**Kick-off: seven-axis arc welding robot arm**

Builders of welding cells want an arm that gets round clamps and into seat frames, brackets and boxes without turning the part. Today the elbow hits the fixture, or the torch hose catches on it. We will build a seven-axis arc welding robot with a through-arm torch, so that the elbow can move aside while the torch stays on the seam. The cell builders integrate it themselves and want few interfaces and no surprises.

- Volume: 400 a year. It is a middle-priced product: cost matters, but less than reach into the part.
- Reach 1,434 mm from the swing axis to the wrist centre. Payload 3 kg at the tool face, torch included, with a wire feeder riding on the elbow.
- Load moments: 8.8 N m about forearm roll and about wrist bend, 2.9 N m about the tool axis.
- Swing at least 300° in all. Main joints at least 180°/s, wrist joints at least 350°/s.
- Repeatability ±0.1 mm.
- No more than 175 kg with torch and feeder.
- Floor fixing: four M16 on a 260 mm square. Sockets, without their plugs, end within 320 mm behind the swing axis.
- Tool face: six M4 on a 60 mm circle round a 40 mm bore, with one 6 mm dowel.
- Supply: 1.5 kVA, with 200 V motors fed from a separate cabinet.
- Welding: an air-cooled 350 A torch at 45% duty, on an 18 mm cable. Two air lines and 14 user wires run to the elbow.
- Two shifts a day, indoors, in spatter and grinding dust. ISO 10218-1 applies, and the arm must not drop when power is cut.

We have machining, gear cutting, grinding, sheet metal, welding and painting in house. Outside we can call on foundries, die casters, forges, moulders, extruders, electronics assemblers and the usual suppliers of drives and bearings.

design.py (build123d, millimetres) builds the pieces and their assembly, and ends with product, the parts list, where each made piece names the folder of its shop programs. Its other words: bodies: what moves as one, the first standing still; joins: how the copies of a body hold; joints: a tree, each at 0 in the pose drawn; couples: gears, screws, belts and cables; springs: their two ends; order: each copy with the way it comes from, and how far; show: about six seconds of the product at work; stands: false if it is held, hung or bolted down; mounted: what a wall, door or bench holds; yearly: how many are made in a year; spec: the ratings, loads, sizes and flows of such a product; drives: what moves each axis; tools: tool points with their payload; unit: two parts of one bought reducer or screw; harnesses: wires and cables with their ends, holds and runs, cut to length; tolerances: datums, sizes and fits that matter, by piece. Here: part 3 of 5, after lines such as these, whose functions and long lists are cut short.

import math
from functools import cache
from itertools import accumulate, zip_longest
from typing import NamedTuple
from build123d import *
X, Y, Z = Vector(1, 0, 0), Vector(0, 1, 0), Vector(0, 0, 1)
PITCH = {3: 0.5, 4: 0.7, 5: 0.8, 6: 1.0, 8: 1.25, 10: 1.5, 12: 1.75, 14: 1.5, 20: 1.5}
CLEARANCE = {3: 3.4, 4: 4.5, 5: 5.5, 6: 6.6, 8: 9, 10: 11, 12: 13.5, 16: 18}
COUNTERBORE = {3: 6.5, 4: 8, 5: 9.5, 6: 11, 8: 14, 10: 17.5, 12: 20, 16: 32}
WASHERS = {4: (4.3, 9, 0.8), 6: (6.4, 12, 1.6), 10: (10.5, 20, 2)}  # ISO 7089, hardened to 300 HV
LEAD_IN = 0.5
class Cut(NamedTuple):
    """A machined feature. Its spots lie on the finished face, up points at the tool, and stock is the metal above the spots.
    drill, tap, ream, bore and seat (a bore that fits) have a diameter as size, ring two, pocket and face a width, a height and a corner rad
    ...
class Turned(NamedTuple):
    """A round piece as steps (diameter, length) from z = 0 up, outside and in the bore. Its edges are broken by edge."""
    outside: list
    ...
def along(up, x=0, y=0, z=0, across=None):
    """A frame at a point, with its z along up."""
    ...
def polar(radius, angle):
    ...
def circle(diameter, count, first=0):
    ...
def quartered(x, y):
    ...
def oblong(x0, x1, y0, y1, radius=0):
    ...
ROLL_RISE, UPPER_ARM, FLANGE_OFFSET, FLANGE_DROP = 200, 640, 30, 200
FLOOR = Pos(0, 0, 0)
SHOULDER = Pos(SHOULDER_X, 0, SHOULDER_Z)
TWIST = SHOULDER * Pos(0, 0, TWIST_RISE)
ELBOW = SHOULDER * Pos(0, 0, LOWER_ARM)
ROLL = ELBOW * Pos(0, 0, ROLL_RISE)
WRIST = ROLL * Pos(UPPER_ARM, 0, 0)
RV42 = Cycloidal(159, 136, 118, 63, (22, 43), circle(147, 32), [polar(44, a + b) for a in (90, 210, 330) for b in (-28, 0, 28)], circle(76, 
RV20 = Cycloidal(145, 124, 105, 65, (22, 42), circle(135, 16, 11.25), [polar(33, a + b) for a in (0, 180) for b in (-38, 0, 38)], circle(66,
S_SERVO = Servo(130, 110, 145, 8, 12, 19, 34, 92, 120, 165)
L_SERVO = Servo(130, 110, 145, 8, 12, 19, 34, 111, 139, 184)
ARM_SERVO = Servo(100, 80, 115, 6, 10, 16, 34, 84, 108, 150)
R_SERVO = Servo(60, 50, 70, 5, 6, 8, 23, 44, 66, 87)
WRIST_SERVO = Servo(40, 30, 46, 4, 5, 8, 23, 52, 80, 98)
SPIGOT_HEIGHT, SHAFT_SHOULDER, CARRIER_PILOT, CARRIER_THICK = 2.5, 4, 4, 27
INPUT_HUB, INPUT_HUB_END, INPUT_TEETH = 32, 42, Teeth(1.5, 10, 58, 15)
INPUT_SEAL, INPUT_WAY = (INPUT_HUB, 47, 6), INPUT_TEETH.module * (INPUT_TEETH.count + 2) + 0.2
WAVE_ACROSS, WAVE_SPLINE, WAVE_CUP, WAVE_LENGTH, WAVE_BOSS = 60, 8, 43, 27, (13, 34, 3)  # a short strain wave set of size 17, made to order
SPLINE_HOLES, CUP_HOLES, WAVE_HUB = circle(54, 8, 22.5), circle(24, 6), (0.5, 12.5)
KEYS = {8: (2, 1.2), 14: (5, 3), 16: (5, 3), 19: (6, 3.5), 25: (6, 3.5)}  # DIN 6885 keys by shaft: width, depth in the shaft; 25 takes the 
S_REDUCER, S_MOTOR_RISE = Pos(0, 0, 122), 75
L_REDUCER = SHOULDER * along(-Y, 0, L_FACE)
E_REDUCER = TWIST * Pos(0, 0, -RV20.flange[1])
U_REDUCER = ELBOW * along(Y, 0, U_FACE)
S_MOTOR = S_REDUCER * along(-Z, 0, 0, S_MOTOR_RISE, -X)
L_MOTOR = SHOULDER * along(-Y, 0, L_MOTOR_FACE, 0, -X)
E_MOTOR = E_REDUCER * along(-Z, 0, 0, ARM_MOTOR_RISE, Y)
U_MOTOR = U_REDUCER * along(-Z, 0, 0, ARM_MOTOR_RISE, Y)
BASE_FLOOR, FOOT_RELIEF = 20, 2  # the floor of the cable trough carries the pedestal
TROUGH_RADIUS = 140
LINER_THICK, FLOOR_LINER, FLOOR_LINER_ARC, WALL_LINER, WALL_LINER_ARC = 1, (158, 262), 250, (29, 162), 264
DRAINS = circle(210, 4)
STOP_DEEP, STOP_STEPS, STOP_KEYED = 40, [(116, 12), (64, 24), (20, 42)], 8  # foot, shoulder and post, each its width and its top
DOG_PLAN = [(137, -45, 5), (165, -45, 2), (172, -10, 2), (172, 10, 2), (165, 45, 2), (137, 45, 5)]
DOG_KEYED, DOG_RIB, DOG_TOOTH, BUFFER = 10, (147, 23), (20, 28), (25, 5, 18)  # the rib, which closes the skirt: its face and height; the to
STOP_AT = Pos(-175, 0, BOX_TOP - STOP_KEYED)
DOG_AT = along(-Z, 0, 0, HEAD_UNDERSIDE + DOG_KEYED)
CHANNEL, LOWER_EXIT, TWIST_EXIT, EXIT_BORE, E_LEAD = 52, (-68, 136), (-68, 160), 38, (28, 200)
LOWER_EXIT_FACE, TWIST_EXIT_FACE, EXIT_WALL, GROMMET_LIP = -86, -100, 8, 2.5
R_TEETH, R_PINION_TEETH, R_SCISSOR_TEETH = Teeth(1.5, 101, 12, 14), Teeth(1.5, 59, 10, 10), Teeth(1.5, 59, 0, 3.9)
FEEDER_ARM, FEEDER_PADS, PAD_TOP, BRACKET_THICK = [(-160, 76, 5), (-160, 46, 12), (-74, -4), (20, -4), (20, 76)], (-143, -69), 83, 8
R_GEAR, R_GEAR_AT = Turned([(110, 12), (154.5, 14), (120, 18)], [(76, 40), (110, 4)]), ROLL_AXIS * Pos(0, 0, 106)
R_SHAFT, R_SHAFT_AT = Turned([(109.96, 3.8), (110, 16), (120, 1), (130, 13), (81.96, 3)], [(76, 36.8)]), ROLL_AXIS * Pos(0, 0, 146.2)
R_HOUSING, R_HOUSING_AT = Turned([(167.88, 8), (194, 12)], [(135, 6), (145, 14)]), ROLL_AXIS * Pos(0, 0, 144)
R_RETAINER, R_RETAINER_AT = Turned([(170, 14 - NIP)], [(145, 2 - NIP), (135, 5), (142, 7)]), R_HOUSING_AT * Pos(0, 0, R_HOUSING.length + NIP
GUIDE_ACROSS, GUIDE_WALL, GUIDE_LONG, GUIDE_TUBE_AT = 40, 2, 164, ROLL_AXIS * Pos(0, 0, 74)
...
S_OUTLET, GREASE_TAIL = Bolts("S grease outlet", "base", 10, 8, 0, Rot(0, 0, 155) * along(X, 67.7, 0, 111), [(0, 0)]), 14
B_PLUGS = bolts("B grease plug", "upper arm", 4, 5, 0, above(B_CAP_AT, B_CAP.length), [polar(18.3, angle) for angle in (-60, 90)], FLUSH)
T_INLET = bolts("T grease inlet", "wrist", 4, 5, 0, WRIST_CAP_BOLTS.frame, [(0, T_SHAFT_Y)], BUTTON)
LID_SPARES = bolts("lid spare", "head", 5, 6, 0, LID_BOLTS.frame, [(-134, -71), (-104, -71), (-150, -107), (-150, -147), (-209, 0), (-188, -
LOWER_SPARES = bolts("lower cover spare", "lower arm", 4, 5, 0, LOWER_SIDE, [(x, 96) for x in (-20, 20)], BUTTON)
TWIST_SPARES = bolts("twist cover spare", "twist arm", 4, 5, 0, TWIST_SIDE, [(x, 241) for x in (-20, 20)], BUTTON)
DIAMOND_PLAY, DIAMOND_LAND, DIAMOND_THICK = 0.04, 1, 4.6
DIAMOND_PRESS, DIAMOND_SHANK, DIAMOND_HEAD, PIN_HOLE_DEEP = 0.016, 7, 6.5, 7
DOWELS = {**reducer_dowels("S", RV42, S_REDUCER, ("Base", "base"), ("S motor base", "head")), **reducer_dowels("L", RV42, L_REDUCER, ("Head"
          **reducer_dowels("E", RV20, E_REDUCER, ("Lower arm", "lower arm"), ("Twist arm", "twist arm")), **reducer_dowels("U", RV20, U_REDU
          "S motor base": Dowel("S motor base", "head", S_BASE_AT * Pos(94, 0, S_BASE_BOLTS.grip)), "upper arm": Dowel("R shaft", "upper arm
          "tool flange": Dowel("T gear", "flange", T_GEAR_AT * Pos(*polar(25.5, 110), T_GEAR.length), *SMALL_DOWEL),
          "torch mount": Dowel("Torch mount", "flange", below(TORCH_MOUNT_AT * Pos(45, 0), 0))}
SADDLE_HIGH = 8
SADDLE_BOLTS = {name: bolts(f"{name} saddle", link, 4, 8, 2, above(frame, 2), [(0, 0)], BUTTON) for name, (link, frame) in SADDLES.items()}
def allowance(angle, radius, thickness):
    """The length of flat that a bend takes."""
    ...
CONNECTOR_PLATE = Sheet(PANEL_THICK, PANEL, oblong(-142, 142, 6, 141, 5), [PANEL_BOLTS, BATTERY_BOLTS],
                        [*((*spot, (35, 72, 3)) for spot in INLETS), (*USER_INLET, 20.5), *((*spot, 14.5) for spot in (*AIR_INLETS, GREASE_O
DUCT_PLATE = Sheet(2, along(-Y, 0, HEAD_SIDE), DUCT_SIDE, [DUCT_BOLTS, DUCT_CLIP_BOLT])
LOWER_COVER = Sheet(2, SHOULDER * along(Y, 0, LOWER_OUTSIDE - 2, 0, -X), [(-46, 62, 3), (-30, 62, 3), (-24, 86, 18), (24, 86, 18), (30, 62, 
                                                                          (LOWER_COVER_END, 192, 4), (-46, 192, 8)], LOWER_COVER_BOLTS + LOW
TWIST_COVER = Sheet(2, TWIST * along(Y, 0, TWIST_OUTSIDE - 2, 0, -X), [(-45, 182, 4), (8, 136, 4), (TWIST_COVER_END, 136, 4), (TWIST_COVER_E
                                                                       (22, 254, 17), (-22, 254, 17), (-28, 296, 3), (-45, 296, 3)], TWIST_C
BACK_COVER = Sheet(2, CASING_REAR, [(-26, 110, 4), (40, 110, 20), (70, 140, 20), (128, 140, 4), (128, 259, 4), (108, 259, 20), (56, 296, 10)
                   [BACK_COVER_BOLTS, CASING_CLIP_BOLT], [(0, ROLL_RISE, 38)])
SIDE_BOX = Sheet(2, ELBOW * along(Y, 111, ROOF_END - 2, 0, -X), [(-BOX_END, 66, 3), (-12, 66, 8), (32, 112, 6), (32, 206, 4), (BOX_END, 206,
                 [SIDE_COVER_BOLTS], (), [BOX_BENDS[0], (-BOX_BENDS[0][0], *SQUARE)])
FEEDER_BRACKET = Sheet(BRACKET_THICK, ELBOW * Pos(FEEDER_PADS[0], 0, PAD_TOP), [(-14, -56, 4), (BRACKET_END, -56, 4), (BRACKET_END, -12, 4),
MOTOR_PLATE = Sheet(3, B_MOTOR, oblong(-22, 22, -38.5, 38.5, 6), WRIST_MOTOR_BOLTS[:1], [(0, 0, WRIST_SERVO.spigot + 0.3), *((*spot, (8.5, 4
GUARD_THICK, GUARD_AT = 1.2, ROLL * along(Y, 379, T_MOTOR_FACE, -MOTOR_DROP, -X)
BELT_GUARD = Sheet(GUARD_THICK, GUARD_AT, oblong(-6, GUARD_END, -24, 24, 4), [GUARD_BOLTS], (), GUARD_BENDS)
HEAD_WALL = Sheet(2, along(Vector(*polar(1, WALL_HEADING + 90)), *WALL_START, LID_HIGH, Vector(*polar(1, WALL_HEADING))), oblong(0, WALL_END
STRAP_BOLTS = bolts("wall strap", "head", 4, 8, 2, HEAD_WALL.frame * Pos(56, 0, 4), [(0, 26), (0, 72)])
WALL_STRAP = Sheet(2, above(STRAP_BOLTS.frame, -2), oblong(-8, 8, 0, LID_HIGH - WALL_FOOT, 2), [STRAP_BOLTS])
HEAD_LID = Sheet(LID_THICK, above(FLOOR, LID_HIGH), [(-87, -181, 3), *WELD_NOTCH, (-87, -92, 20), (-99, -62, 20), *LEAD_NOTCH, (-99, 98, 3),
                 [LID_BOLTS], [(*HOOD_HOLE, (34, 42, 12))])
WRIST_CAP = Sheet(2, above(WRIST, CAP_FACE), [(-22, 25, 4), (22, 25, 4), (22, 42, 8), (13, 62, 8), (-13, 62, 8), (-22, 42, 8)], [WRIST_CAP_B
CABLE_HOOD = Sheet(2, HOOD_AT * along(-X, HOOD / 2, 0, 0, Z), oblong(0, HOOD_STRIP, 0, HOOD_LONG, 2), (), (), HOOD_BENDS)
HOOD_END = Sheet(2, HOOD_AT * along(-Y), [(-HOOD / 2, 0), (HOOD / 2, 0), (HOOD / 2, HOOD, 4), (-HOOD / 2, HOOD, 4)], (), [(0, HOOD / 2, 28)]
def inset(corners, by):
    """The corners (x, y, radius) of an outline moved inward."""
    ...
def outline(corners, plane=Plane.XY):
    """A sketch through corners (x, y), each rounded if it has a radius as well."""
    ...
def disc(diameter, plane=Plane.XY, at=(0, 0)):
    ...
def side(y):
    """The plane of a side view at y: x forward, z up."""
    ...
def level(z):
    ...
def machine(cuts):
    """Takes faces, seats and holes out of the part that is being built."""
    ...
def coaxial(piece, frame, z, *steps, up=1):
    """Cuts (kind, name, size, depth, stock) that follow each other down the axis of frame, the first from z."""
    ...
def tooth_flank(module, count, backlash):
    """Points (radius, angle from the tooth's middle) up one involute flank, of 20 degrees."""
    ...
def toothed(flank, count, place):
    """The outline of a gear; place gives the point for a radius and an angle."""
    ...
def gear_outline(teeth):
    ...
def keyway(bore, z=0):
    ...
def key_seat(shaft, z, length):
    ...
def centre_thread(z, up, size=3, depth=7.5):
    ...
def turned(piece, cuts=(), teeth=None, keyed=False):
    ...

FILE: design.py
def scissor_pockets(springs, z):
    """The pockets in the half of a split gear that lies above z, each with a flat seat across its end, and the hole in which the stop pin has its play."""
    wide, deep, cutter_across = springs.across + 2 * SPRING_PLAY, springs.across + SPRING_PLAY, 2 * springs.corner
    shapes = (("spring pocket", 0, (wide, 2 * springs.seat)), ("spring seat", springs.corner + SPRING_PLAY - springs.seat, (springs.across + cutter_across, cutter_across + 2 * SPRING_PLAY)))
    return [*(Cut("pocket", name, -Z, [(*spot, z) for spot in quartered(springs.radius, y)[k::2]], (*size[::1 - 2 * k], springs.corner), deep) for name, y, size in shapes for k in (0, 1)),
            Cut("drill", "play for the stop pin", -Z, [(*springs.pins[-1], z)], springs.pin[0] + 2 * STOP_PIN_PLAY, deep + 3)]


def scissor_pin_holes(springs, z, thick):
    return Cut("ream", "pin holes", -Z, [(*spot, z) for spot in springs.pins], springs.pin[0], thick + 1)


def line_up_hole(springs, z, thick):
    return Cut("ream", "line-up hole", -Z, [(*polar(springs.line_up, 225), z)], LINE_UP_PIN, thick + 1)

def groove_arcs(count):
    """The arcs (start, middle, end) of the pulley groove that lies on +x: tip, flank, bottom, flank, tip."""
    pitch, rounding, apart = PITCH_ACROSS[count] / 2, TIPS[count] / 2 - GROOVE_TIP, GROOVE_FLANK + GROOVE_TIP
    flank = Vector(math.sqrt(pitch ** 2 - (BELT_TOOTH / 2) ** 2), -BELT_TOOTH / 2)
    bottom = Vector(flank.X - math.sqrt((GROOVE_FLANK - GROOVE_BOTTOM) ** 2 - flank.Y ** 2), 0)
    tip = flank.rotate(Axis.Z, math.degrees(math.acos((pitch ** 2 + rounding ** 2 - apart ** 2) / (2 * pitch * rounding)))).normalized() * rounding
    land, lip, foot = tip.normalized() * TIPS[count] / 2, *(flank + (centre - flank).normalized() * GROOVE_FLANK for centre in (tip, bottom))
    half = [(a, centre + ((a + b) / 2 - centre).normalized() * radius, b) for a, b, centre, radius in ((land, lip, tip, GROOVE_TIP), (lip, foot, flank, GROOVE_FLANK))]
    other = [tuple(Vector(point.X, -point.Y) for point in arc[::-1]) for arc in half[::-1]]
    return [*half, (foot, bottom - X * GROOVE_BOTTOM, other[0][0]), *other]


def pulley(piece, count):
    arcs = groove_arcs(count)
    first, last = arcs[0][0], arcs[-1][-1]
    with BuildSketch() as groove:
        with BuildLine():
            for arc in arcs:
                ThreePointArc(*arc)
            Polyline(last, 1.1 * last, 1.1 * first, first)
        make_face()
    with BuildPart() as part:
        add(turned(piece, keyed=True))
        with BuildSketch(level(piece.length)), PolarLocations(0, count):
            add(groove.sketch)
        extrude(amount=piece.outside[-1][1], dir=-Z, mode=Mode.SUBTRACT)
    return part.part


STOP_CUTS = [*(Cut("pocket", "step", Z, [(0, way * (wide / 2 + 20), floor) for way in (1, -1)], (STOP_DEEP + 24, 40, 10), 0, STOP_STEPS[-1][1] - floor) for (_, floor), (wide, _) in zip(STOP_STEPS, STOP_STEPS[1:])),
             *STOP_BOLTS.clear(STOP_AT)]
DOG_CUTS = [Cut("pocket", "foot", Z, [(DOG_RIB[0] + 16, way * (DOG_TOOTH[0] / 2 + 22), DOG_KEYED) for way in (1, -1)], (32, 44, 5), 0, DOG_TOOTH[1] - DOG_KEYED),
            Cut("pocket", "rib", Z, [(DOG_RIB[0] - 7, 0, DOG_RIB[1])], (24, 112, 10), 0, DOG_TOOTH[1] - DOG_RIB[1]), *DOG_BOLTS.clear(DOG_AT, DOG_KEYED - DOG_BOLTS.grip, 16),
            Cut("face", "back", -Z, [(155, 0, 0)], (40, 96, 0), 0, 7)]
S_BASE_CUTS = [*coaxial(S_BASE_AT, GREASE_PIPE_AT, 0, ("tap", "grease pipe", 6, 10)), *coaxial(S_BASE_AT, GREASE_PIPE_AT, 0, ("drill", "grease way", 5, 21)),
               *S_CASE_BOLTS.clear(S_BASE_AT, 7), *S_MOTOR_BOLTS.tapped(S_BASE_AT), DOWELS["S motor base"].hole(S_BASE_AT), DOWELS["S case"].hole(S_BASE_AT), *S_BASE_BOLTS.clear(S_BASE_AT)]
R_GEAR_CUTS = [*R_GEAR_BOLTS.clear(R_GEAR_AT, 32), *(cut._replace(depth=min(cut.depth, 10)) for cut in ARM_BOLTS.clear(R_GEAR_AT, 31))]
R_SHAFT_CUTS = [*R_GEAR_BOLTS.tapped(R_SHAFT_AT), Cut("drill", "upper arm screws", *ARM_BOLTS.seen_from(R_SHAFT_AT, 9.2), CLEARANCE[6], 35), DOWELS["upper arm"].hole(R_SHAFT_AT)]
R_HOUSING_CUTS = [*R_HOUSING_BOLTS.clear(R_HOUSING_AT), *R_RETAINER_BOLTS.tapped(R_HOUSING_AT)]
R_RETAINER_CUTS = R_RETAINER_BOLTS.clear(R_RETAINER_AT, 7.5)
R_DRIVE_CUTS = [*R_DRIVE_BOLTS.clear(R_DRIVE_AT), *R_PLATE_BOLTS.tapped(R_DRIVE_AT), *R_SPLINE_BOLTS.tapped(R_DRIVE_AT)]
R_PLATE_CUTS = [*R_PLATE_BOLTS.clear(R_MOTOR), *R_MOTOR_BOLTS.tapped(R_MOTOR)]
R_SPINDLE_CUTS = [*R_CUP_BOLTS.tapped(R_SPINDLE_AT), key_seat(25, 32.5, 18)]
R_PINION_CUTS = [*scissor_pockets(R_SPRINGS, R_PINION_TEETH.start), line_up_hole(R_SPRINGS, R_PINION_TEETH.start, R_PINION_TEETH.width)]
R_SCISSOR_CUTS = [scissor_pin_holes(R_SPRINGS, 0, R_SCISSOR.length), line_up_hole(R_SPRINGS, 0, R_SCISSOR.length)]
B_HOUSING_CUTS = [*B_HOUSING_BOLTS.clear(B_HOUSING_AT), *B_CAP_BOLTS.tapped(B_HOUSING_AT)]
B_CAP_CUTS = [*B_CAP_BOLTS.clear(B_CAP_AT, from_joint=True), *B_PLUGS.tapped(B_CAP_AT, B_CAP.length + 1)]
B_SHAFT_CUTS = [centre_thread(B_SHAFT.length, Z), key_seat(8, 26, 8), key_seat(8, 47, 6)]
T_HOUSING_CUTS = T_HOUSING_BOLTS.clear(T_HOUSING_AT)
T_INPUT_CUTS = [centre_thread(T_INPUT.length, Z, 4, 8.5), key_seat(8, 5, 8), Cut("pocket", "open key seat", X, [(7, 0, 32.2)], (KEYS[14][0], 10, 1.5), KEYS[14][1])]
T_SHAFT_CUTS = [key_seat(8, 137, 8)]
T_GEAR_CUTS = [*FLANGE_BOLTS.tapped(T_GEAR_AT), DOWELS["tool flange"].hole(T_GEAR_AT), scissor_pin_holes(T_SPRINGS, T_TEETH.start, T_TEETH.width), line_up_hole(T_SPRINGS, T_TEETH.start, T_TEETH.width)]
T_SCISSOR_CUTS = [*scissor_pockets(T_SPRINGS, 0), line_up_hole(T_SPRINGS, 0, T_SCISSOR_TEETH.width)]
T_RETAINER_CUTS = T_RETAINER_BOLTS.clear(T_RETAINER_AT, 4)
TOOL_FLANGE_CUTS = [*FLANGE_BOLTS.clear(TOOL_FLANGE_AT, 12, 7.5), *TOOL_BOLTS.tapped(TOOL_FLANGE_AT, 10), Cut("ream", "tool dowel", Z, [(*TOOL_DOWEL, TOOL_FLANGE.length)], 6, 6),
                    DOWELS["tool flange"].hole(TOOL_FLANGE_AT, -1)]
INSULATOR_CUTS = [*TOOL_BOLTS.clear(INSULATOR_AT, 12), *MOUNT_BOLTS.tapped(INSULATOR_AT, MOUNT_THREAD), Cut("ream", "tool dowel", -Z, [(*TOOL_DOWEL, 2.5)], 6, 7), DOWELS["torch mount"].hole(INSULATOR_AT, -1)]
TORCH_MOUNT_CUTS = [*MOUNT_BOLTS.clear(TORCH_MOUNT_AT), *(cut for group in TORCH_BOLTS for cut in group.tapped(TORCH_MOUNT_AT, 9)), DOWELS["torch mount"].hole(TORCH_MOUNT_AT),
                    Cut("pocket", "notch for the peg", Z, [(-32, 0, TORCH_MOUNT.length)], (16, TORCH_PEG, TORCH_PEG / 2), TORCH_PEG + 1)]
T_CARRIER_CUTS = [*coaxial(T_CARRIER_AT, FLANGE_AXIS, T_CARRIER_HIGH - DRUM_SEAM, ("seat", "output bearing seat", 78, 26), ("bore", "hub way", 73, 16.5)),
                  *T_CARRIER_BOLTS.clear(T_CARRIER_AT, T_CARRIER_HIGH - 8), *T_RETAINER_BOLTS.tapped(T_CARRIER_AT),
                  Cut("face", "top of the register", Z, [(FLANGE_OFFSET, 6, 2)], (112, 124, 0), 0, 7), Cut("ring", "seam face and register", Z, [(FLANGE_OFFSET, 0, 0)], (93.96, 160), 0, 2)]


def make_s_stop():
    with BuildPart() as stop:
        Box(STOP_DEEP, STOP_STEPS[0][0], STOP_STEPS[-1][1], align=(Align.CENTER, Align.CENTER, Align.MIN))
        machine(STOP_CUTS)
    return stop.part


def make_s_dog():
    with BuildPart() as dog:
        extrude(outline(DOG_PLAN), DOG_TOOTH[1], Z)
        machine(DOG_CUTS)
    return dog.part


def make_s_motor_base():
    return turned(S_BASE, S_BASE_CUTS)


def make_r_gear():
    return turned(R_GEAR, R_GEAR_CUTS, R_TEETH)


def make_r_shaft():
    return turned(R_SHAFT, R_SHAFT_CUTS)


def make_r_housing():
    return turned(R_HOUSING, R_HOUSING_CUTS)


def make_r_retainer():
    return turned(R_RETAINER, R_RETAINER_CUTS)


def make_guide_tube():
    with BuildPart() as tube:
        with BuildSketch():
            Circle(GUIDE_ACROSS / 2)
            Circle(GUIDE_ACROSS / 2 - GUIDE_WALL, mode=Mode.SUBTRACT)
        extrude(amount=GUIDE_LONG)
    return tube.part


def make_r_drive_housing():
    return turned(R_DRIVE, R_DRIVE_CUTS)


def make_r_motor_plate():
    return turned(R_PLATE, R_PLATE_CUTS)


def make_r_spacer():
    return turned(R_SPACER, keyed=True)


def make_r_pinion_shaft():
    return turned(R_SPINDLE, R_SPINDLE_CUTS)


def make_r_pinion():
    return turned(R_PINION, R_PINION_CUTS, R_PINION_TEETH, keyed=True)


def make_r_scissor_gear():
    return turned(R_SCISSOR, R_SCISSOR_CUTS, R_SCISSOR_TEETH)


def coil(springs):
    with BuildPart() as spring:
        revolve(outline(oblong(springs.across / 2 - springs.wire, springs.across / 2, 0, springs.fitted), Plane.XZ), Axis.Z)
    return spring.part


def make_scissor_spring():
    return coil(R_SPRINGS)


def make_t_scissor_spring():
    return coil(T_SPRINGS)


def make_b_housing():
    return turned(B_HOUSING, B_HOUSING_CUTS)


def make_b_cap():
    return turned(B_CAP, B_CAP_CUTS)


def make_b_input_shaft():
    return turned(B_SHAFT, B_SHAFT_CUTS)


def make_b_spacer():
    return turned(B_SPACER)


def make_t_input_housing():
    return turned(T_HOUSING, T_HOUSING_CUTS)


def make_t_input_shaft():
    return turned(T_INPUT, T_INPUT_CUTS)


def make_t_pinion_shaft():
    return turned(T_SHAFT, T_SHAFT_CUTS, T_PINION_TEETH)


def make_t_spacer():
    return turned(T_SPACER)


def make_t_gear():
    return turned(T_GEAR, T_GEAR_CUTS, T_TEETH)


def make_t_scissor_gear():
    return turned(T_SCISSOR, T_SCISSOR_CUTS, T_SCISSOR_TEETH)


def make_t_bearing_housing():
    with BuildPart() as housing:
        extrude(outline(DRUM_PLAN, level(2)), T_CARRIER_HIGH + 2, -Z)
        machine(T_CARRIER_CUTS)
    return housing.part


def make_t_retainer():
    return turned(T_RETAINER, T_RETAINER_CUTS)


def make_tool_flange():
    return turned(TOOL_FLANGE, TOOL_FLANGE_CUTS)


def make_insulator():
    return turned(INSULATOR, INSULATOR_CUTS)


def make_torch_mount():
    return turned(TORCH_MOUNT, TORCH_MOUNT_CUTS)


def make_b_motor_pulley():
    return pulley(B_MOTOR_PULLEY, B_PULLEY_TEETH)


def make_b_input_pulley():
    return pulley(B_INPUT_PULLEY, B_PULLEY_TEETH)


def make_t_motor_pulley():
    return pulley(T_MOTOR_PULLEY, T_SMALL_TEETH)


def make_t_input_pulley():
    return pulley(T_INPUT_PULLEY, T_LARGE_TEETH)


def make_flywheel():
    return turned(FLYWHEEL, keyed=True)


def make_pulley_washer():
    return make_ring(CLEARANCE[4], *PULLEY_WASHER)


def make_pulley_flange():
    with BuildPart() as flange:
        with BuildSketch():
            Circle(PULLEY_FLANGE[0] / 2)
            Circle(CLEARANCE[3] / 2, mode=Mode.SUBTRACT)
        extrude(amount=PULLEY_FLANGE[1])
    return flange.part


# ---------------------------------------------------------------- Sheet metal pieces
def folds(sheet):
    """The flats (from x, to x, frame) and the bends (x, start, height of the axis, signed angle, frame before it) of a sheet piece."""
    flats, bends, middle = [], [], [-1000, 1000]
    for way in (-1, 1):
        frame, row = Pos(0, 0, 0), sorted((bend for bend in sheet.bends if bend[0] * way > 0), key=lambda bend: abs(bend[0]))
        starts = [x - way * allowance(angle, radius, sheet.thickness) / 2 for x, angle, radius in row] + [1000 * way]
        middle[way > 0] = starts[0]
        for (x, angle, radius), start, end in zip(row, starts, starts[1:]):
            centre = radius + sheet.thickness if angle > 0 else -radius
            bends.append((x, start, centre, -way * angle, frame))
            frame = frame * Pos(start, 0, centre) * Rot(0, -way * angle, 0) * Pos(start - 2 * x, 0, -centre)
            flats.append((*sorted((2 * x - start, end)), frame))
    return [(*middle, Pos(0, 0, 0)), *flats], bends


def blank(sheet):
    """The flat outline of a sheet piece with its windows and screw holes."""
    holes = [disc(size, at=(x, y)) if isinstance(size, (int, float)) else outline(oblong(x - size[0] / 2, x + size[0] / 2, y - size[1] / 2, y + size[1] / 2, size[2])) for x, y, size in sheet.windows]
    for x0, x1, frame in folds(sheet)[0]:
        for group in sheet.screws:
            up, spots = group.seen_from(sheet.frame * frame)
            holes += [disc(CLEARANCE[group.size], at=(spot.X, spot.Y)) for spot in spots if abs(up.Z) > 0.99 and x0 < spot.X < x1 and abs(spot.Z) < sheet.thickness + 4]
    return Face(outline(sheet.blank).outer_wire(), [hole.outer_wire() for hole in holes])


def folded(sheet, cuts=()):
    flat, (flats, bends) = blank(sheet), folds(sheet)
    with BuildPart() as part:
        for x0, x1, frame in flats:
            extrude([frame * face for face in (flat & outline(oblong(x0, x1, -1000, 1000))).faces()], sheet.thickness, Plane(frame).z_dir)
        for x, start, centre, angle, frame in bends:
            line = (flat & outline(oblong(x - 0.1, x + 0.1, -1000, 1000))).bounding_box()
            strip = frame * outline(oblong(line.min.Y, line.max.Y, 0, sheet.thickness), Plane.YZ.offset(start))
            revolve(strip, Axis((frame * Pos(start, 0, centre)).position, Plane(frame).y_dir * angle), abs(angle))
        if cuts:
            machine(cuts)
    return part.part


FEEDER_BRACKET_CUTS = [*BRACKET_BOLTS.clear(FEEDER_BRACKET.frame), *FEEDER_BOLTS.clear(FEEDER_BRACKET.frame), *SADDLE_BOLTS["hose"].tapped(FEEDER_BRACKET.frame, BRACKET_THICK + 2)]
CONNECTOR_PLATE_CUTS = [*INLET_BOLTS.tapped(PANEL), Cut("drill", "board spacers", Z, BOARD_BOLTS.seen_from(PANEL, BOARD_THICK + STANDOFF)[1], 4.2, PANEL_THICK + 1)]
HEAD_WALL_CUTS, HEAD_LID_CUTS, WRIST_CAP_CUTS = STRAP_BOLTS.tapped(HEAD_WALL.frame, 4), LID_SPARES.tapped(HEAD_LID.frame), T_INLET.tapped(WRIST_CAP.frame, 4)
LOWER_COVER_CUTS, TWIST_COVER_CUTS = LOWER_SPARES.tapped(LOWER_COVER.frame, 4), TWIST_SPARES.tapped(TWIST_COVER.frame, 4)


def make_connector_plate():
    return folded(CONNECTOR_PLATE, CONNECTOR_PLATE_CUTS)


def make_duct_plate():
    return folded(DUCT_PLATE)


def make_head_wall():
    return folded(HEAD_WALL, HEAD_WALL_CUTS)


def make_wall_strap():
    return folded(WALL_STRAP)


def make_head_lid():
    return folded(HEAD_LID, HEAD_LID_CUTS)


def make_cable_hood():
    return folded(CABLE_HOOD)


def make_hood_end():
    return folded(HOOD_END)


def make_lower_cover():
    return folded(LOWER_COVER, LOWER_COVER_CUTS)


def make_twist_cover():
    return folded(TWIST_COVER, TWIST_COVER_CUTS)


def make_back_cover():
    return folded(BACK_COVER)


def make_side_box():
    return folded(SIDE_BOX)


def make_feeder_bracket():
    return folded(FEEDER_BRACKET, FEEDER_BRACKET_CUTS)


def make_motor_plate():
    return folded(MOTOR_PLATE)


def make_belt_guard():
    return folded(BELT_GUARD)


def make_wrist_cap():
    return folded(WRIST_CAP, WRIST_CAP_CUTS)


def make_floor_liner():
    with BuildPart() as liner:
        revolve(Rot(0, 0, -FLOOR_LINER_ARC / 2) * ring(*FLOOR_LINER, 0, LINER_THICK), Axis.Z, FLOOR_LINER_ARC)
        with Locations(*DRAINS):
            Hole(5)
    return liner.part


def make_wall_liner():
    with BuildPart() as liner:
        revolve(outline(oblong(*WALL_LINER, 0, LINER_THICK), Plane.YZ), Axis((0, 0, TROUGH_RADIUS), -Y), WALL_LINER_ARC)
    return liner.part


def make_battery_board():
    with BuildPart() as board:
        with BuildSketch():
            Rectangle(*BOARD)
            with Locations(*BOARD_HOLES):
                Circle(1.6, mode=Mode.SUBTRACT)
        extrude(amount=BOARD_THICK)
    return board.part


# ---------------------------------------------------------------- Bought parts
def ring(inside, outside, z0, z1):
    return outline(oblong(inside / 2, outside / 2, z0, z1), Plane.XZ)


def hexagon(across_flats, z):
    return outline(circle(across_flats / math.cos(math.radians(30)), 6), level(z))


@cache
def make_screw(standard, size, length):
    key = {3: 2.5, 4: 3, 5: 4, 6: 5, 8: 6, 10: 8, 12: 10, 16: 14}[size]
    head, high = {3: 5.5, 4: 7, 5: 8.5, 6: 10, 8: 13, 10: 16, 12: 18, 16: 24}[size] / 2, size
    crown = [(head, 0), (head, 0.9 * high), (0.9 * head, high)]
    if standard == BUTTON:
        key, head, high = 0.8 * key, 0.95 * size, 0.55 * size
        crown = [(head, 0), (head, 0.15 * high), (0.8 * head, 0.65 * high), (0.5 * head, high)]
    elif standard == FLUSH:
        key, high, crown = size / 2, 0, []
    with BuildPart() as screw:
        revolve(outline([(0, -length), (size / 2 - 0.4, -length), (size / 2, 0.4 - length), (size / 2, 0), *crown, (0, high)], Plane.XZ), Axis.Z)
        extrude(hexagon(key, high), 0.55 * high or 0.4 * size, -Z, mode=Mode.SUBTRACT)
    return screw.part


def make_washer_screw(size, length):
    """A socket head screw whose hardened washer was put on before the thread was rolled."""
    with BuildPart() as screw:
        add(make_screw("ISO4762", size, length))
        extrude(disc(WASHERS[size][1]), WASHERS[size][2], -Z)
    return screw.part


def make_ring(inside, outside, width):
    """A washer or a spacer."""
    with BuildPart() as part:
        revolve(ring(inside, outside, 0, width), Axis.Z)
    return part.part


def make_retaining_ring():
    with BuildPart() as clip:
        revolve(ring(*CIRCLIP[:2], 0, CIRCLIP[2]), Axis.Z)
        extrude(outline(oblong(-2.5, 2.5, 0, 30)), CIRCLIP[2], Z, mode=Mode.SUBTRACT)
    return clip.part


def make_dowel(diameter, length):
    return turned(Turned([(diameter, length)], (), 0.1 * diameter))


def make_diamond_pin(diameter):
    """A round shank, and a head that is ground away to two lands on y."""
    head, edge = diameter - DIAMOND_PLAY, 0.1 * diameter
    land = math.sqrt(head ** 2 - DIAMOND_LAND ** 2) / 2
    flank = [(diameter, diameter), (DIAMOND_LAND / 2, diameter), (DIAMOND_LAND / 2, land), (DIAMOND_THICK / 2, land - (DIAMOND_THICK - DIAMOND_LAND) / 2)]
    with BuildPart() as pin:
        add(turned(Turned([(diameter + DIAMOND_PRESS, DIAMOND_SHANK), (head, DIAMOND_HEAD)], (), edge)))
        with BuildSketch(level(DIAMOND_SHANK)), PolarLocations(0, 2):
            add(outline(flank + flipped(flank)[::-1]))
        extrude(amount=DIAMOND_HEAD, dir=Z, mode=Mode.SUBTRACT)
    return pin.part


def make_inner_ring(bore, outside, width):
    return make_ring(bore, bore + 0.32 * (outside - bore), width)


def make_outer_ring(bore, outside, width):
    """With the rolling elements and their seals."""
    with BuildPart() as part:
        revolve(ring(outside - 0.32 * (outside - bore), outside, 0, width), Axis.Z)
        revolve(ring(bore + 0.32 * (outside - bore) + 0.06, outside - 1, 0.3, width - 0.3), Axis.Z)
    return part.part


def make_oil_seal(shaft, outside, width):
    inner, outer = shaft / 2, outside / 2
    with BuildPart() as seal:
        revolve(outline([(inner + 0.8, 0), (outer, 0), (outer, width), (outer - 1.5, width), (outer - 1.5, 1.5), (inner + 2, 1.5), (inner + 1.6, width - 1), (inner + 0.4, width - 1), (inner - 0.2, width - 2)], Plane.XZ), Axis.Z)
    return seal.part


def key_outline(shaft, length, z=0):
    width, depth = KEYS[shaft]
    return outline(oblong(-width / 2, width / 2, z - length / 2, z + length / 2, width / 2 - 0.001), Plane.YZ.offset(shaft / 2 - depth))


def make_key(shaft, length):
    with BuildPart() as key:
        extrude(key_outline(shaft, length), KEYS[shaft][0], X)
    return key.part


def make_square_key(shaft, length):
    width, depth = KEYS[shaft]
    with BuildPart() as key:
        extrude(outline(oblong(-width / 2, width / 2, -length, 0), Plane.YZ.offset(shaft / 2 - depth)), width, X)
    return key.part


def tapped_holes(unit):
    return [spot for spot in unit.case_holes if spot != unit.case_pin]


def make_reducer_case(unit):
    """With its pins, the main bearings and the cycloid discs."""
    with BuildPart() as case:
        revolve(ring(INPUT_HUB + 3, unit.hub + 2, CARRIER_THICK + 0.1, unit.length - 1), Axis.Z)
        revolve(ring(INPUT_WAY, 39, 16.5, CARRIER_THICK + 3), Axis.Z)
        revolve(ring(unit.hub + 0.1, unit.spigot, CARRIER_PILOT + 2, unit.length), Axis.Z)
        revolve(ring(unit.hub + 2, unit.across, *unit.flange), Axis.Z)
        revolve(ring(unit.spigot - 3.2, unit.spigot + 1, unit.flange[1] + 6, unit.flange[1] + 8.7), Axis.Z, mode=Mode.SUBTRACT)  # O-ring groove
        extrude([disc(6, level(unit.flange[0]), spot) for spot in tapped_holes(unit)], unit.flange[1] - unit.flange[0], Z, mode=Mode.SUBTRACT)
        extrude(disc(6, level(unit.flange[1]), unit.case_pin), PIN_HOLE_DEEP, -Z, mode=Mode.SUBTRACT)
    return case.part


def make_reducer_carrier(unit):
    with BuildPart() as carrier:
        revolve(ring(INPUT_WAY, unit.hub, 0, CARRIER_THICK), Axis.Z)
        extrude(disc(40, level(16)), CARRIER_THICK, Z, mode=Mode.SUBTRACT)
        extrude([disc(10, at=spot) for spot in unit.carrier_holes], 21, Z, mode=Mode.SUBTRACT)
        extrude(disc(6, at=unit.carrier_pin), PIN_HOLE_DEEP, Z, mode=Mode.SUBTRACT)
        extrude([disc(20, at=spot) for spot in unit.cranks], CARRIER_THICK, Z, mode=Mode.SUBTRACT)  # grease passes through the crank bearings
    return carrier.part


def make_o_ring(unit):
    with BuildPart() as seal:
        Torus(unit.spigot / 2 - 0.7, 1)
    return seal.part

def make_input_gear(servo):
    with BuildPart() as gear:
        revolve(ring(0, INPUT_HUB, SHAFT_SHOULDER, INPUT_HUB_END), Axis.Z)
        revolve(ring(0, 16, INPUT_HUB_END, INPUT_TEETH.start), Axis.Z)
        extrude(gear_outline(INPUT_TEETH), INPUT_TEETH.width, Z)
        extrude(disc(servo.shaft), servo.shaft_end + 1, Z, mode=Mode.SUBTRACT)
        extrude(keyway(servo.shaft), servo.shaft_end + 1, Z, mode=Mode.SUBTRACT)
        with Locations((0, 0, INPUT_TEETH.start + INPUT_TEETH.width)):
            CounterBoreHole(CLEARANCE[4] / 2, COUNTERBORE[4] / 2, 5)
    return gear.part


def servo_sockets(servo):
    """The frames of a motor's power and encoder sockets, z out of their mouths."""
    if servo is WRIST_SERVO:
        return [along(-Z, 0, y, -servo.length - 4, X) for y in (8, -8)]
    return [along(X, servo.square / 2 + 4, 0, 10.5 - servo.brake_end), along(X, 0.38 * servo.square + 4, 0, 11 - servo.length)]


def servo_body(servo, z):
    """The section of a motor's frame: a square with its corners hollowed for the screws."""
    half = servo.square / 2 - 0.5
    notch = servo.circle / 2 / math.sqrt(2) - servo.screw - 1
    corner = [(half, notch, servo.screw / 4), (notch, notch, servo.screw), (notch, half, servo.screw / 4)]
    return outline([(*tuple(Vector(x, y).rotate(Axis.Z, turn))[:2], r) for turn in (0, 90, 180, 270) for x, y, r in corner], level(z))


def make_stator(servo):
    half = servo.square / 2
    with BuildPart() as stator:
        extrude(outline(oblong(-half, half, -half, half)), servo.flange, -Z)
        extrude(disc(servo.circle + 2.2 * servo.screw), servo.flange, -Z, mode=Mode.INTERSECT)
        extrude([disc(servo.screw if servo is WRIST_SERVO else CLEARANCE[servo.screw], at=spot) for spot in circle(servo.circle, 4, 45)], servo.flange, -Z, mode=Mode.SUBTRACT)
        extrude(disc(servo.spigot), SPIGOT_HEIGHT, Z)
        extrude(servo_body(servo, -servo.flange), servo.stator_end - servo.flange, -Z)
        if servo.square > 60:  # cooling grooves
            with BuildSketch(level(-servo.flange - 4)):
                with PolarLocations(half, 4), Locations(*((0, way * (0.42 * half + step)) for way in (1, -1) for step in (0, 5))):
                    Rectangle(7, 2.5)
            extrude(amount=-0.6 * servo.stator_end, mode=Mode.SUBTRACT)
        revolve(ring(0, 0.5 * servo.square, 4 - servo.stator_end, -servo.flange - 4), Axis.Z, mode=Mode.SUBTRACT)
        revolve(ring(0, servo.shaft + 3.06, -servo.stator_end, SPIGOT_HEIGHT), Axis.Z, mode=Mode.SUBTRACT)
    return stator.part


def make_rotor(servo):
    with BuildPart() as rotor:
        revolve(ring(0, servo.shaft + 3, -servo.brake_end, SHAFT_SHOULDER), Axis.Z)
        revolve(ring(0, servo.shaft, 8 - servo.length, servo.shaft_end), Axis.Z)
        revolve(ring(0, 0.5 * servo.square - 1.2, 6 - servo.stator_end, -servo.flange - 6), Axis.Z)  # magnets
        revolve(ring(0, 0.6 * servo.square, -servo.stator_end - 5, -servo.stator_end - 1), Axis.Z)  # brake disc
        revolve(ring(0, 0.4 * servo.square, -servo.brake_end - 6, -servo.brake_end - 4), Axis.Z)  # code disc
        extrude(key_outline(servo.shaft, 0.45 * servo.shaft_end, 0.7 * servo.shaft_end), KEYS[servo.shaft][0], X)
        extrude(disc(4 if servo.shaft > 8 else 3, level(servo.shaft_end)), 9, -Z, mode=Mode.SUBTRACT)
    return rotor.part


def make_brake(servo):
    socket = servo_sockets(servo)[0]
    with BuildPart() as brake:
        with BuildSketch(level(-servo.stator_end)):
            Circle(servo.square / 2 - 1)
            if servo.square > 60:
                with PolarLocations(servo.square / 2, 48):
                    Rectangle(9, 3, mode=Mode.SUBTRACT)
        extrude(amount=servo.stator_end - servo.brake_end)
        if servo is not WRIST_SERVO:
            extrude(outline(oblong(-13, 13, -10, 10, 3), Plane(socket)), 12, -Plane(socket).z_dir)
        revolve(ring(0, 0.6 * servo.square + 2, -servo.stator_end - 5.5, -servo.stator_end), Axis.Z, mode=Mode.SUBTRACT)
        revolve(ring(0, servo.shaft + 5, -servo.brake_end, -servo.stator_end), Axis.Z, mode=Mode.SUBTRACT)
    return brake.part


def make_encoder(servo):
    step, wide, narrow = -(servo.brake_end + servo.length) / 2, 0.42 * servo.square, (0.32 if servo.square > 100 else 0.38) * servo.square
    with BuildPart() as encoder:
        revolve(outline([(0, -servo.brake_end), (wide, -servo.brake_end), (wide, step, 1), (narrow, step), (narrow, -servo.length, 2), (0, -servo.length)], Plane.XZ), Axis.Z)
        for socket in servo_sockets(servo)[servo is not WRIST_SERVO:]:
            extrude(outline(oblong(-8, 8, -7, 7, 2), Plane(socket)), 8 if servo.square < 100 else 16, -Plane(socket).z_dir)
        revolve(ring(0, 0.4 * servo.square + 4, 6 - servo.length, -servo.brake_end), Axis.Z, mode=Mode.SUBTRACT)
    return encoder.part


def make_circular_spline():
    with BuildPart() as spline:
        revolve(ring(WAVE_CUP + 0.2, WAVE_ACROSS, 0, WAVE_SPLINE), Axis.Z)
        with Locations(*SPLINE_HOLES):
            Hole(CLEARANCE[3] / 2)
    return spline.part


def make_flexspline():
    bore, boss, thick = WAVE_BOSS
    with BuildPart() as cup:
        revolve(ring(WAVE_CUP - 1.6, WAVE_CUP, 0, WAVE_LENGTH - 2), Axis.Z)
        revolve(ring(bore, WAVE_CUP, WAVE_LENGTH - thick, WAVE_LENGTH - 2), Axis.Z)
        revolve(ring(bore, boss, WAVE_LENGTH - thick, WAVE_LENGTH), Axis.Z)
        with Locations(*CUP_HOLES):
            Hole(CLEARANCE[5] / 2)
    return cup.part


def make_wave_generator():
    with BuildPart() as generator:
        revolve(ring(8, WAVE_CUP - 1.7, 0.5, 7), Axis.Z)
        revolve(ring(8, 18, *WAVE_HUB), Axis.Z)
        extrude(keyway(8, WAVE_HUB[0]), WAVE_HUB[1] - WAVE_HUB[0], Z, mode=Mode.SUBTRACT)
    return generator.part


def make_mitre_gear():
    """Module 1, 20 teeth, about its apex."""
    pitch, slant = MITRE_TEETH / 2, math.sqrt(0.5)
    spur = MITRE_TEETH / slant

    def section(z):
        flank = [(pitch + (r - spur / 2) * slant, pitch - (r - spur / 2) * slant, a / slant) for r, a in tooth_flank(1, spur, MITRE_BACKLASH / 2)]
        return toothed([(r * z / high, a) for r, high, a in flank], MITRE_TEETH, lambda r, a: Vector(*polar(r, a), z))

    with BuildPart() as gear:
        loft([section(6), section(11.5)], ruled=True)
        revolve(outline([(0, 7.9), (6.1, 7.9), (7.9, 6.1), (11.4, 8.6), (8.7, 11.3), (0, 11.3)], Plane.XZ), Axis.Z, mode=Mode.INTERSECT)
        revolve(ring(0, MITRE_HUB, 11, MITRE_BACK - MITRE_SHIM[2]), Axis.Z)
        chamfer(gear.edges().sort_by(Axis.Z)[-1], LEAD_IN)
        Hole(4)
        extrude(keyway(8), MITRE_BACK, Z, mode=Mode.SUBTRACT)
    return gear.part


def make_belt(motor_x, small, large):
    """About the motor's axis."""
    span = math.hypot(UPPER_ARM - motor_x, MOTOR_DROP)
    turn = 90 + math.degrees(math.asin((TIPS[large] - TIPS[small]) / 2 / span))
    with BuildPart() as belt:
        for grown, mode in ((BELT_BACK, Mode.ADD), (0, Mode.SUBTRACT)):
            near, far = TIPS[small] / 2 + grown, TIPS[large] / 2 + grown
            with BuildSketch():
                with BuildLine():
                    first = CenterArc((0, 0), near, turn, 360 - 2 * turn)
                    second = CenterArc((span, 0), far, -turn, 2 * turn)
                    Line(first @ 1, second @ 0)
                    Line(second @ 1, first @ 0)
                make_face()
            extrude(amount=BELT_WIDE, mode=mode)
    return belt.part


def make_buffer():
    with BuildPart() as buffer:
        Box(*BUFFER, align=(Align.MAX, Align.CENTER, Align.MAX))
        fillet(buffer.edges().filter_by(Axis.Y), 2)
    return buffer.part


def make_tie_saddle():
    with BuildPart() as saddle:
        extrude(outline(oblong(-9, 9, -6.5, 6.5, 3)), SADDLE_HIGH, Z)
        with Locations((0, 0, SADDLE_HIGH)):
            CounterBoreHole(CLEARANCE[4] / 2, 4.2, SADDLE_HIGH - 2)
        with Locations((0, 0, 5.6)):
            Box(5.5, 14, 2, mode=Mode.SUBTRACT)  # slot for the tie
    return saddle.part


def make_cable_clip(cable):
    """A P-clip about its screw; the cable runs along x."""
    with BuildPart() as clip:
        with BuildSketch(Plane.YZ):
            with Locations((CLIP_REACH, cable / 2 + CLIP_THICK)):
                Circle(cable / 2 + CLIP_THICK)
            add(outline(oblong(-7, CLIP_REACH, 0, CLIP_THICK)))
            with Locations((CLIP_REACH, cable / 2 + CLIP_THICK + 0.02)):
                Circle(cable / 2, mode=Mode.SUBTRACT)
        extrude(amount=8, both=True)
        extrude(disc(CLEARANCE[6]), CLIP_THICK, Z, mode=Mode.SUBTRACT)
    return clip.part


def make_grommet(cable):
    """It has a lip on each side of the wall, and is 0.4 larger than its hole."""
    bore, seat, lip, back = cable / 2, EXIT_BORE / 2 + 0.2, EXIT_BORE / 2 + GROMMET_LIP, -EXIT_WALL - 3
    with BuildPart() as grommet:
        revolve(outline([(bore, back, 4), (seat - 1, back), (lip, -EXIT_WALL - 1), (lip, -EXIT_WALL), (seat, -EXIT_WALL), (seat, 0), (lip, 0), (lip, 3, 1), (bore, 3, 2)], Plane.XZ), Axis.Z)
    return grommet.part


def make_edge_trim(notch):
    """A length of rubber channel on the edge of a cable notch in the head lid."""
    with BuildPart() as trim:
        extrude(outline(notch), LID_THICK, Z)
        extrude([outline(inset(notch, -4), level(z)) for z in (-1.5, LID_THICK)], 1.5, Z)
        extrude(outline(inset(notch, 1.5), level(-1.5)), LID_THICK + 3, Z, mode=Mode.SUBTRACT)
        split(bisect_by=Plane.YZ.offset(notch[0][0] - 5), keep=Keep.BOTTOM)
    return trim.part


def make_grease_pipe():
    with BuildPart() as pipe:
        revolve(ring(0, 8, 0, GREASE_PIPE), Axis.Z)
        revolve(ring(0, 6, -8, 0), Axis.Z)
        revolve(ring(0, 3, -8, GREASE_PIPE - 6), Axis.Z, mode=Mode.SUBTRACT)
        extrude(hexagon(3, GREASE_PIPE), 3, -Z, mode=Mode.SUBTRACT)  # its plug
    return pipe.part


def make_grease_nipple():
    """The hose tail in the outlet of the S gear room."""
    with BuildPart() as nipple:
        extrude(hexagon(13, 0), 5, Z)
        revolve(ring(0, S_OUTLET.size, -S_OUTLET.length, GREASE_TAIL), Axis.Z)
        Hole(2.5)
    return nipple.part


def make_screw_plug(thread, head):
    with BuildPart() as plug:
        revolve(ring(0, thread[0], -thread[1], 0), Axis.Z)
        revolve(ring(0, head[0], 0, head[1]), Axis.Z)
        chamfer(plug.edges().sort_by(Axis.Z)[0], LEAD_IN)
        extrude(hexagon(thread[0] / 2, head[1]), 7, -Z, mode=Mode.SUBTRACT)
    return plug.part


def make_lid_post():
    with BuildPart() as post:
        extrude(hexagon(10, 0), LID_HIGH - POST_FOOT, Z)
        extrude(disc(5), 8, -Z)
        extrude(disc(5, level(LID_HIGH - POST_FOOT)), 11, -Z, mode=Mode.SUBTRACT)
    return post.part


def make_inlet():
    """A bulkhead housing of size 10 B with its locking lever and its insert."""
    with BuildPart() as inlet:
        extrude(outline(oblong(-21.5, 21.5, -46.5, 46.5, 4)), 4, Z)
        extrude(outline(oblong(-20, 20, -36.5, 36.5, 4)), 22, Z)
        extrude(outline(oblong(-17, 17, -33.5, 33.5, 2), level(12)), 10, Z, mode=Mode.SUBTRACT)
        extrude(outline([(-4, -37.8), (25, -37.8, 4), (25, 37.8, 4), (-4, 37.8), (-4, 36), (22, 36, 2), (22, -36, 2), (-4, -36)], level(12)), 8, Z)
        extrude(outline(oblong(-16.5, 16.5, -33, 33, 2)), 10, -Z)
        with GridLocations(32, 83, 2, 2):
            Cylinder(CLEARANCE[4] / 2, 8.2, mode=Mode.SUBTRACT)
    return inlet.part


def make_bulkhead(thread, nut, nose, bore):
    """A round socket or a hose union, through a wall under z = 0."""
    with BuildPart() as fitting:
        extrude(hexagon(nut, 0), 6, Z)
        revolve(ring(0, nut - 1, 6, nose), Axis.Z)
        revolve(ring(0, thread, -15, 0), Axis.Z)
        extrude(disc(bore, level(nose)), 11, -Z, mode=Mode.SUBTRACT)
        if thread < 16:
            Hole(2)
    return fitting.part


def make_feeder_plug():
    with BuildPart() as plug:
        revolve(outline([(0, -9), (8.95, -9), (8.95, 0), (12, 0), (12, 14, 4), (0, 14)], Plane.XZ), Axis.Z)
        extrude(disc(12, Plane.YZ, (0, 7)), 20, -X)
    return plug.part


def make_lock_nut(thread, across):
    with BuildPart() as nut:
        extrude(hexagon(across, 0), 4, -Z)
        Hole(thread / 2)
    return nut.part


def make_weld_terminal():
    """The blade takes the M10 lug of the welding source's cable, whose rubber boot slides over it and grips the insulating block."""
    with BuildPart() as terminal:
        extrude(outline(oblong(-24, 24, -17, 17, 4)), 18, Z)
        revolve(ring(0, 20, -11, 0), Axis.Z)
        extrude(outline(oblong(-13, 13, 17, 45, 3), Plane.YZ.offset(-2)), 4, X)
        extrude(disc(10.5, Plane.YZ.offset(-2), (0, 32)), 4, X, mode=Mode.SUBTRACT)
    return terminal.part


def make_battery():
    with BuildPart() as battery:
        extrude(outline(oblong(-10, 10, -24, 24, 3)), BATTERY_FOOT, Z)
        extrude(outline(oblong(-8, 8, -15, 15, 7)), BATTERY_LONG, Z)
        with Locations(*BATTERY_BOLTS.points):
            Hole(BATTERY_BOLTS.size / 2)
    return battery.part


def make_wire_feeder():
    long, wide, high = FEEDER
    with BuildPart() as feeder:
        extrude(outline(oblong(-long / 2, long / 2, 0, high, 8), side(-wide / 2)), wide, Y)
        extrude(outline(oblong(6 - long / 2, long / 2 - 6, 14, high - 6, 6), side(-wide / 2)), 5, -Y)  # door of the feed rolls
        extrude(disc(56, side(wide / 2), (0, 56)), 70, Y)  # motor
        extrude(disc(30, Plane.YZ.offset(long / 2), FEEDER_LINE), 6, X)  # power pin socket
        extrude(disc(16, Plane.YZ.offset(-long / 2), FEEDER_LINE), 14, -X)  # wire inlet
        extrude([disc(6, at=spot) for spot in flipped(FEEDER_BOLTS.points)], 11, Z, mode=Mode.SUBTRACT)
    return feeder.part


def make_torch_body():
    """The shock sensor with its boot, and the nut of the neck."""
    boot = [(37, 4), (40, 8), (40, 20), (35, 26), (37, 32), (31, 40), (33, 46), (26, 56), (27, 62), (20, 72), (20, 86), (22, 87), (22, 97), (12, NECK_START)]
    with BuildPart() as body:
        revolve(outline([(2.5, 0), (12, 0), (12, -5), (8, -5), (8, -19), (28.97, -19), (28.97, 4), *boot, (2.5, NECK_START)], Plane.XZ), Axis.Z)
        extrude(disc(TORCH_PEG - 0.02, Plane.YZ, (0, -TORCH_PEG / 2 - 0.5)), 34.5, -X)
        with Locations((0, 0, -TORCH_FLAT_DOWN)), PolarLocations(TORCH_FLAT + 2, 2, 0, 180):
            Box(4, 30, 7, mode=Mode.SUBTRACT)
    return body.part


def make_torch_swivel():
    """The rotary joint for current, gas and wire, captive in the torch by its collar. The cable holds it still while the torch turns round it, so that only R twists the cable."""
    return turned(Turned([(22, 30.95), (15.94, 14.1), (23.9, 4.9)], [(3, 2), (10, 47.95)]))


def make_torch_ring():
    return make_ring(58, 76, 4)


def make_torch_neck():
    with BuildPart() as neck:
        with BuildLine(Plane.XZ):
            FilletPolyline((0, NECK_START), (0, NECK_KNEE), (NOZZLE_AT.position.X, NOZZLE_AT.position.Z), radius=NECK_RADIUS)
        with BuildSketch(level(NECK_START)):
            Circle(NECK / 2)
            Circle(2.5, mode=Mode.SUBTRACT)
        sweep()
    return neck.part


def make_torch_nozzle():
    """With the gas diffuser and the contact tip."""
    with BuildPart() as nozzle:
        revolve(outline([(0.7, 0), (9.5, 0), (9.5, NOZZLE - 18), (8, NOZZLE), (6.5, NOZZLE), (7.5, 40), (3, 40), (3, NOZZLE - 4), (0.7, NOZZLE - 1)], Plane.XZ), Axis.Z)
    return nozzle.part


# ---------------------------------------------------------------- Parts list: each piece, and the body and upright place of each copy
PIECES, COPIES = {}, {}
BLUE, BLACK, STEEL, BRIGHT = "#3470c8 paint", "#1a1a1a paint", "blackened steel", "aluminium"
A356, ALLOY, CRMO, DC01 = "aluminium A356", "aluminium 6061-T6", "alloy steel 42CrMo4", "steel DC01"


def made(name, material, finish, *copies):
    PIECES[name], COPIES[name] = {"folder": name.lower().replace(" ", "_"), "material": material, "finish": finish}, list(copies)


def bought(name, sold_as, finish, grams, *copies, **more):
    PIECES[name], COPIES[name] = {"bought": sold_as, "finish": finish, "material": "steel", **({"grams": grams} if grams else {}), **more}, list(copies)


def threads(size, spots, start, end, male=False, pitch=None):
    return [{"male": male, "d": size, "pitch": pitch or PITCH[size], "from": [*spot, start], "to": [*spot, end]} for spot in spots]


def bearing(name, sold_as, inner, outer, *places):
    for ring_name, body in (("inner", inner), ("outer", outer)):
        bought(f"{name} {ring_name} ring", sold_as, "steel", None, *((body, place) for place in places))


def servo_motor(name, sold_as, servo, grams, *copies):
    fixed, turning = [(link, place) for _, link, place in copies], [(f"{axis} rotor", place) for axis, _, place in copies]
    tapped = {"threads": threads(servo.screw, circle(servo.circle, 4, 45), 0, -servo.flange)} if servo is WRIST_SERVO else {}
    sold_as = f"AC servo motor 200 V {sold_as}, with shaft seal, 24 V brake and absolute encoder"
    bought(f"{name} stator", sold_as, BLACK, round(0.55 * grams), *fixed, **tapped)
    bought(f"{name} rotor", sold_as, "steel", round(0.22 * grams), *turning, threads=threads(4 if servo.shaft > 8 else 3, [(0, 0)], servo.shaft_end, servo.shaft_end - 9))
    bought(f"{name} brake", sold_as, BLACK, round(0.18 * grams), *fixed)
    bought(f"{name} encoder", sold_as, BLACK, round(0.05 * grams), *fixed)


def reducer(name, sold_as, unit, grams, *copies):
    bought(f"{name} case", sold_as, BLUE, round(0.72 * grams), *((case, place) for _, case, _, place in copies), threads=threads(6, tapped_holes(unit), *unit.flange[::-1]))
    bought(f"{name} carrier", sold_as, "steel", round(0.28 * grams), *((carrier, place) for _, _, carrier, place in copies), threads=threads(10, unit.carrier_holes, 0, 21))
    bought(f"{name} input gear", sold_as, "steel", None, *((f"{axis} rotor", MAIN_MOTORS[axis]) for axis, *_ in copies))
    bought(f"{name} O-ring", f"O-ring {unit.spigot - 3} x 2, NBR", "black rubber", None, *((case, above(place, unit.flange[1] + 7.35)) for _, case, _, place in copies), material="rubber NBR")


def oil_seal(name, size, *copies):
    bought(name, "oil seal {} x {} x {}, NBR".format(*size), "black rubber", None, *copies, material="rubber NBR")


def on_screws(*groups, down=0):
    return [(group.link, group.frame * Pos(*point, -down)) for group in groups for point in group.points]


def spring_places(body, split, springs):
    return [(body, split * Rot(0, 0, turn) * along(Y, springs.radius, -springs.seat, (springs.across + SPRING_PLAY) / 2)) for turn in (0, 90, 180, 270)]


def key_places(body, shaft, cut):
    return body, above(shaft, cut.spots[0][2])


made("Base", "cast iron", BLUE, ("base", FLOOR))
made("Head", A356, BLUE, ("head", FLOOR))
made("Lower arm", A356, BLUE, ("lower arm", SHOULDER))
made("Twist arm", A356, BLUE, ("twist arm", TWIST))
made("Casing", A356, BLUE, ("casing", ELBOW))
made("Upper arm", A356, BLUE, ("upper arm", ROLL))
made("Right cover", A356, BLUE, ("upper arm", ROLL))
made("Left cover", A356, BLUE, ("upper arm", ROLL))
made("Wrist", A356, BLUE, ("wrist", WRIST))
made("S stop", CRMO, STEEL, ("base", STOP_AT))
made("S dog", CRMO, STEEL, ("head", DOG_AT))
made("S motor base", "steel C45", STEEL, ("head", S_BASE_AT))
for sheet_name, link, sheet in (("Connector plate", "base", CONNECTOR_PLATE), ("Duct plate", "head", DUCT_PLATE), ("Head wall", "head", HEAD_WALL), ("Head lid", "head", HEAD_LID),
                                ("Cable hood", "head", CABLE_HOOD), ("Hood end", "head", HOOD_END), ("Lower cover", "lower arm", LOWER_COVER), ("Twist cover", "twist arm", TWIST_COVER), ("Back cover", "casing", BACK_COVER),
                                ("Wall strap", "head", WALL_STRAP), ("Side box", "casing", SIDE_BOX), ("Feeder bracket", "casing", FEEDER_BRACKET)):
    made(sheet_name, DC01 if sheet.thickness < 3 else "mild steel S235", BLUE, (link, sheet.frame))
made("Battery board", "FR4", "green plastic", ("base", BOARD_AT))
made("Floor liner", "PET", "white plastic", ("base", above(FLOOR, BASE_FLOOR)))
made("Wall liner", "PET", "white plastic", ("base", Rot(0, 0, WALL_LINER_ARC / 2) * along(-X, TROUGH_RADIUS, 0, 0, -Y)))
made("R gear", CRMO, "steel", ("upper arm", R_GEAR_AT))
made("R shaft", CRMO, "steel", ("upper arm", R_SHAFT_AT))
made("R housing", ALLOY, BLUE, ("casing", R_HOUSING_AT))
made("R retainer", ALLOY, BLUE, ("casing", R_RETAINER_AT))
made("Guide tube", ALLOY, BRIGHT, ("upper arm", GUIDE_TUBE_AT))
made("R drive housing", ALLOY, BLUE, ("casing", R_DRIVE_AT))
made("R motor plate", ALLOY, BLUE, ("casing", R_MOTOR))
made("R spacer", "steel C45", "steel", ("R rotor", above(R_MOTOR, SHAFT_SHOULDER)))
made("R pinion shaft", CRMO, "steel", ("R pinion", R_SPINDLE_AT))
made("R pinion", CRMO, "steel", ("R pinion", R_PINION_AT))
made("R scissor gear", CRMO, "steel", ("R pinion", above(R_PINION_AT, R_PINION_TEETH.start - R_SCISSOR.length)))  # its springs turn it on the hub by the backlash
made("Scissor spring", "spring steel", "steel", *spring_places("R pinion", R_SPLIT, R_SPRINGS))
made("Motor plate", "mild steel S235", "zinc steel", ("upper arm", B_MOTOR), ("upper arm", T_MOTOR))
made("Belt guard", DC01, "zinc steel", ("upper arm", GUARD_AT))
made("B motor pulley", ALLOY, BRIGHT, ("B rotor", above(B_MOTOR, SHAFT_SHOULDER)))
made("T motor pulley", ALLOY, BRIGHT, ("T rotor", above(T_MOTOR, SHAFT_SHOULDER + FLYWHEEL.length)))
made("B input pulley", ALLOY, BRIGHT, ("B input", above(B_SHAFT_AT, 43)))
made("T input pulley", ALLOY, BRIGHT, ("T input", above(T_INPUT_AT, 27.1)))
made("Flywheel", "steel C45", STEEL, ("T rotor", above(T_MOTOR, SHAFT_SHOULDER)))
made("Pulley flange", DC01, "zinc steel", *on_screws(*PULLEY_BOLTS, B_PULLEY_BOLT, down=PULLEY_FLANGE[1]))
made("Pulley washer", "structural steel S355", "zinc steel", *on_screws(T_PULLEY_BOLT, down=PULLEY_WASHER[1]))
made("B housing", "aluminium 7075-T6", BRIGHT, ("upper arm", B_HOUSING_AT))
made("B cap", ALLOY, BRIGHT, ("upper arm", B_CAP_AT))
made("B input shaft", CRMO, "steel", ("B input", B_SHAFT_AT))
made("B spacer", "steel C45", "steel", ("B input", above(B_WAVE, WAVE_HUB[1] + INPUT_SHIM[2])))
made("T input housing", "aluminium 7075-T6", BRIGHT, ("upper arm", T_HOUSING_AT))
made("T input shaft", CRMO, "steel", ("T input", T_INPUT_AT))
made("T pinion shaft", CRMO, "steel", ("T shaft", T_SHAFT_AT))
made("T spacer", "steel C45", "steel", ("T shaft", above(MITRE_APEX, -MITRE_BACK - T_SPACER.length)))
made("T gear", CRMO, "steel", ("flange", T_GEAR_AT))
made("T scissor gear", CRMO, "steel", ("flange", T_SPLIT))  # its springs turn it on the hub by the backlash
made("T scissor spring", "spring steel", "steel", *spring_places("flange", T_SPLIT, T_SPRINGS))
made("T bearing housing", ALLOY, BLUE, ("wrist", T_CARRIER_AT))
made("T retainer", ALLOY, BLUE, ("wrist", T_RETAINER_AT))
made("Wrist cap", DC01, BLUE, ("wrist", WRIST_CAP.frame))
made("Tool flange", CRMO, "steel", ("flange", TOOL_FLANGE_AT))
made("Insulator", "phenolic laminate", "black plastic", ("flange", INSULATOR_AT))
made("Torch mount", ALLOY, "#2a2a28 paint", ("flange", TORCH_MOUNT_AT))

servo_motor("S motor", "450 W 2.86 N m, 5000 rpm at most", S_SERVO, 5500, ("S", "head", S_MOTOR))
servo_motor("L motor", "850 W 5.39 N m, 5000 rpm at most", L_SERVO, 7500, ("L", "head", L_MOTOR))
servo_motor("Arm motor", "400 W 1.9 N m, 5000 rpm at most", ARM_SERVO, 3800, ("E", "twist arm", E_MOTOR), ("U", "casing", U_MOTOR))
servo_motor("R motor", "100 W 0.318 N m, 6000 rpm at most, 60 flange", R_SERVO, 800, ("R", "casing", R_MOTOR))
servo_motor("Wrist motor", "100 W 0.318 N m, 6000 rpm at most, 40 flange", WRIST_SERVO, 700, ("B", "upper arm", B_MOTOR), ("T", "upper arm", T_MOTOR))
reducer("Large reducer", "cycloidal reducer RV-42N-126, with tapped case", RV42, 6300, ("S", "head", "base", S_REDUCER), ("L", "lower arm", "head", L_REDUCER))
reducer("Small reducer", "cycloidal reducer RV-20E-121, with tapped case", RV20, 4700, ("E", "twist arm", "lower arm", E_REDUCER), ("U", "casing", "twist arm", U_REDUCER))
for axis, ratio, fixed, output, drive, place, turn in (("R", 50, "casing", "R pinion", "R rotor", R_WAVE, R_MESH), ("B", 80, "upper arm", "wrist", "B input", B_WAVE, FLOOR)):
    for part_name, grams, copy in (("circular spline", 80, (fixed, place)), ("flexspline", 25, (output, place * turn)), ("wave generator", 45, (drive, place))):
        bought(f"{axis} {part_name}", f"strain wave reducer set, size 17, ratio {ratio}, with a short cup", "steel", grams, copy)
bought("Mitre gear", "hardened mitre gear of a lapped pair, module 1, 20 teeth, ground hub, bore 8 with keyway", "steel", None, ("T input", MITRE_APEX * along(Y) * MITRE_MESH), ("T shaft", MITRE_APEX * T_MESH * along(-Z)))
for axis, length, motor, motor_x in (("B", B_BELT, B_MOTOR, B_MOTOR_X), ("T", T_BELT, T_MOTOR, T_MOTOR_X)):
    belt_at = along(Plane(motor).z_dir, *above(motor, PULLEY_END - BELT_WIDE - 0.7).position, Vector(UPPER_ARM - motor_x, 0, MOTOR_DROP))
    bought(f"{axis} belt", f"toothed belt S4.5M, {length:.0f} x {BELT_WIDE}", "black rubber", None, ("upper arm", belt_at), material="rubber CR")

bearing("R bearing", "preloaded crossed roller bearing 110 x 145 x 16, made to order", "upper arm", "casing", above(R_HOUSING_AT, 6))
bearing("Pinion rear bearing", "ball bearing 6906, 30 x 47 x 9", "R pinion", "casing", above(R_SPINDLE_AT, 10))
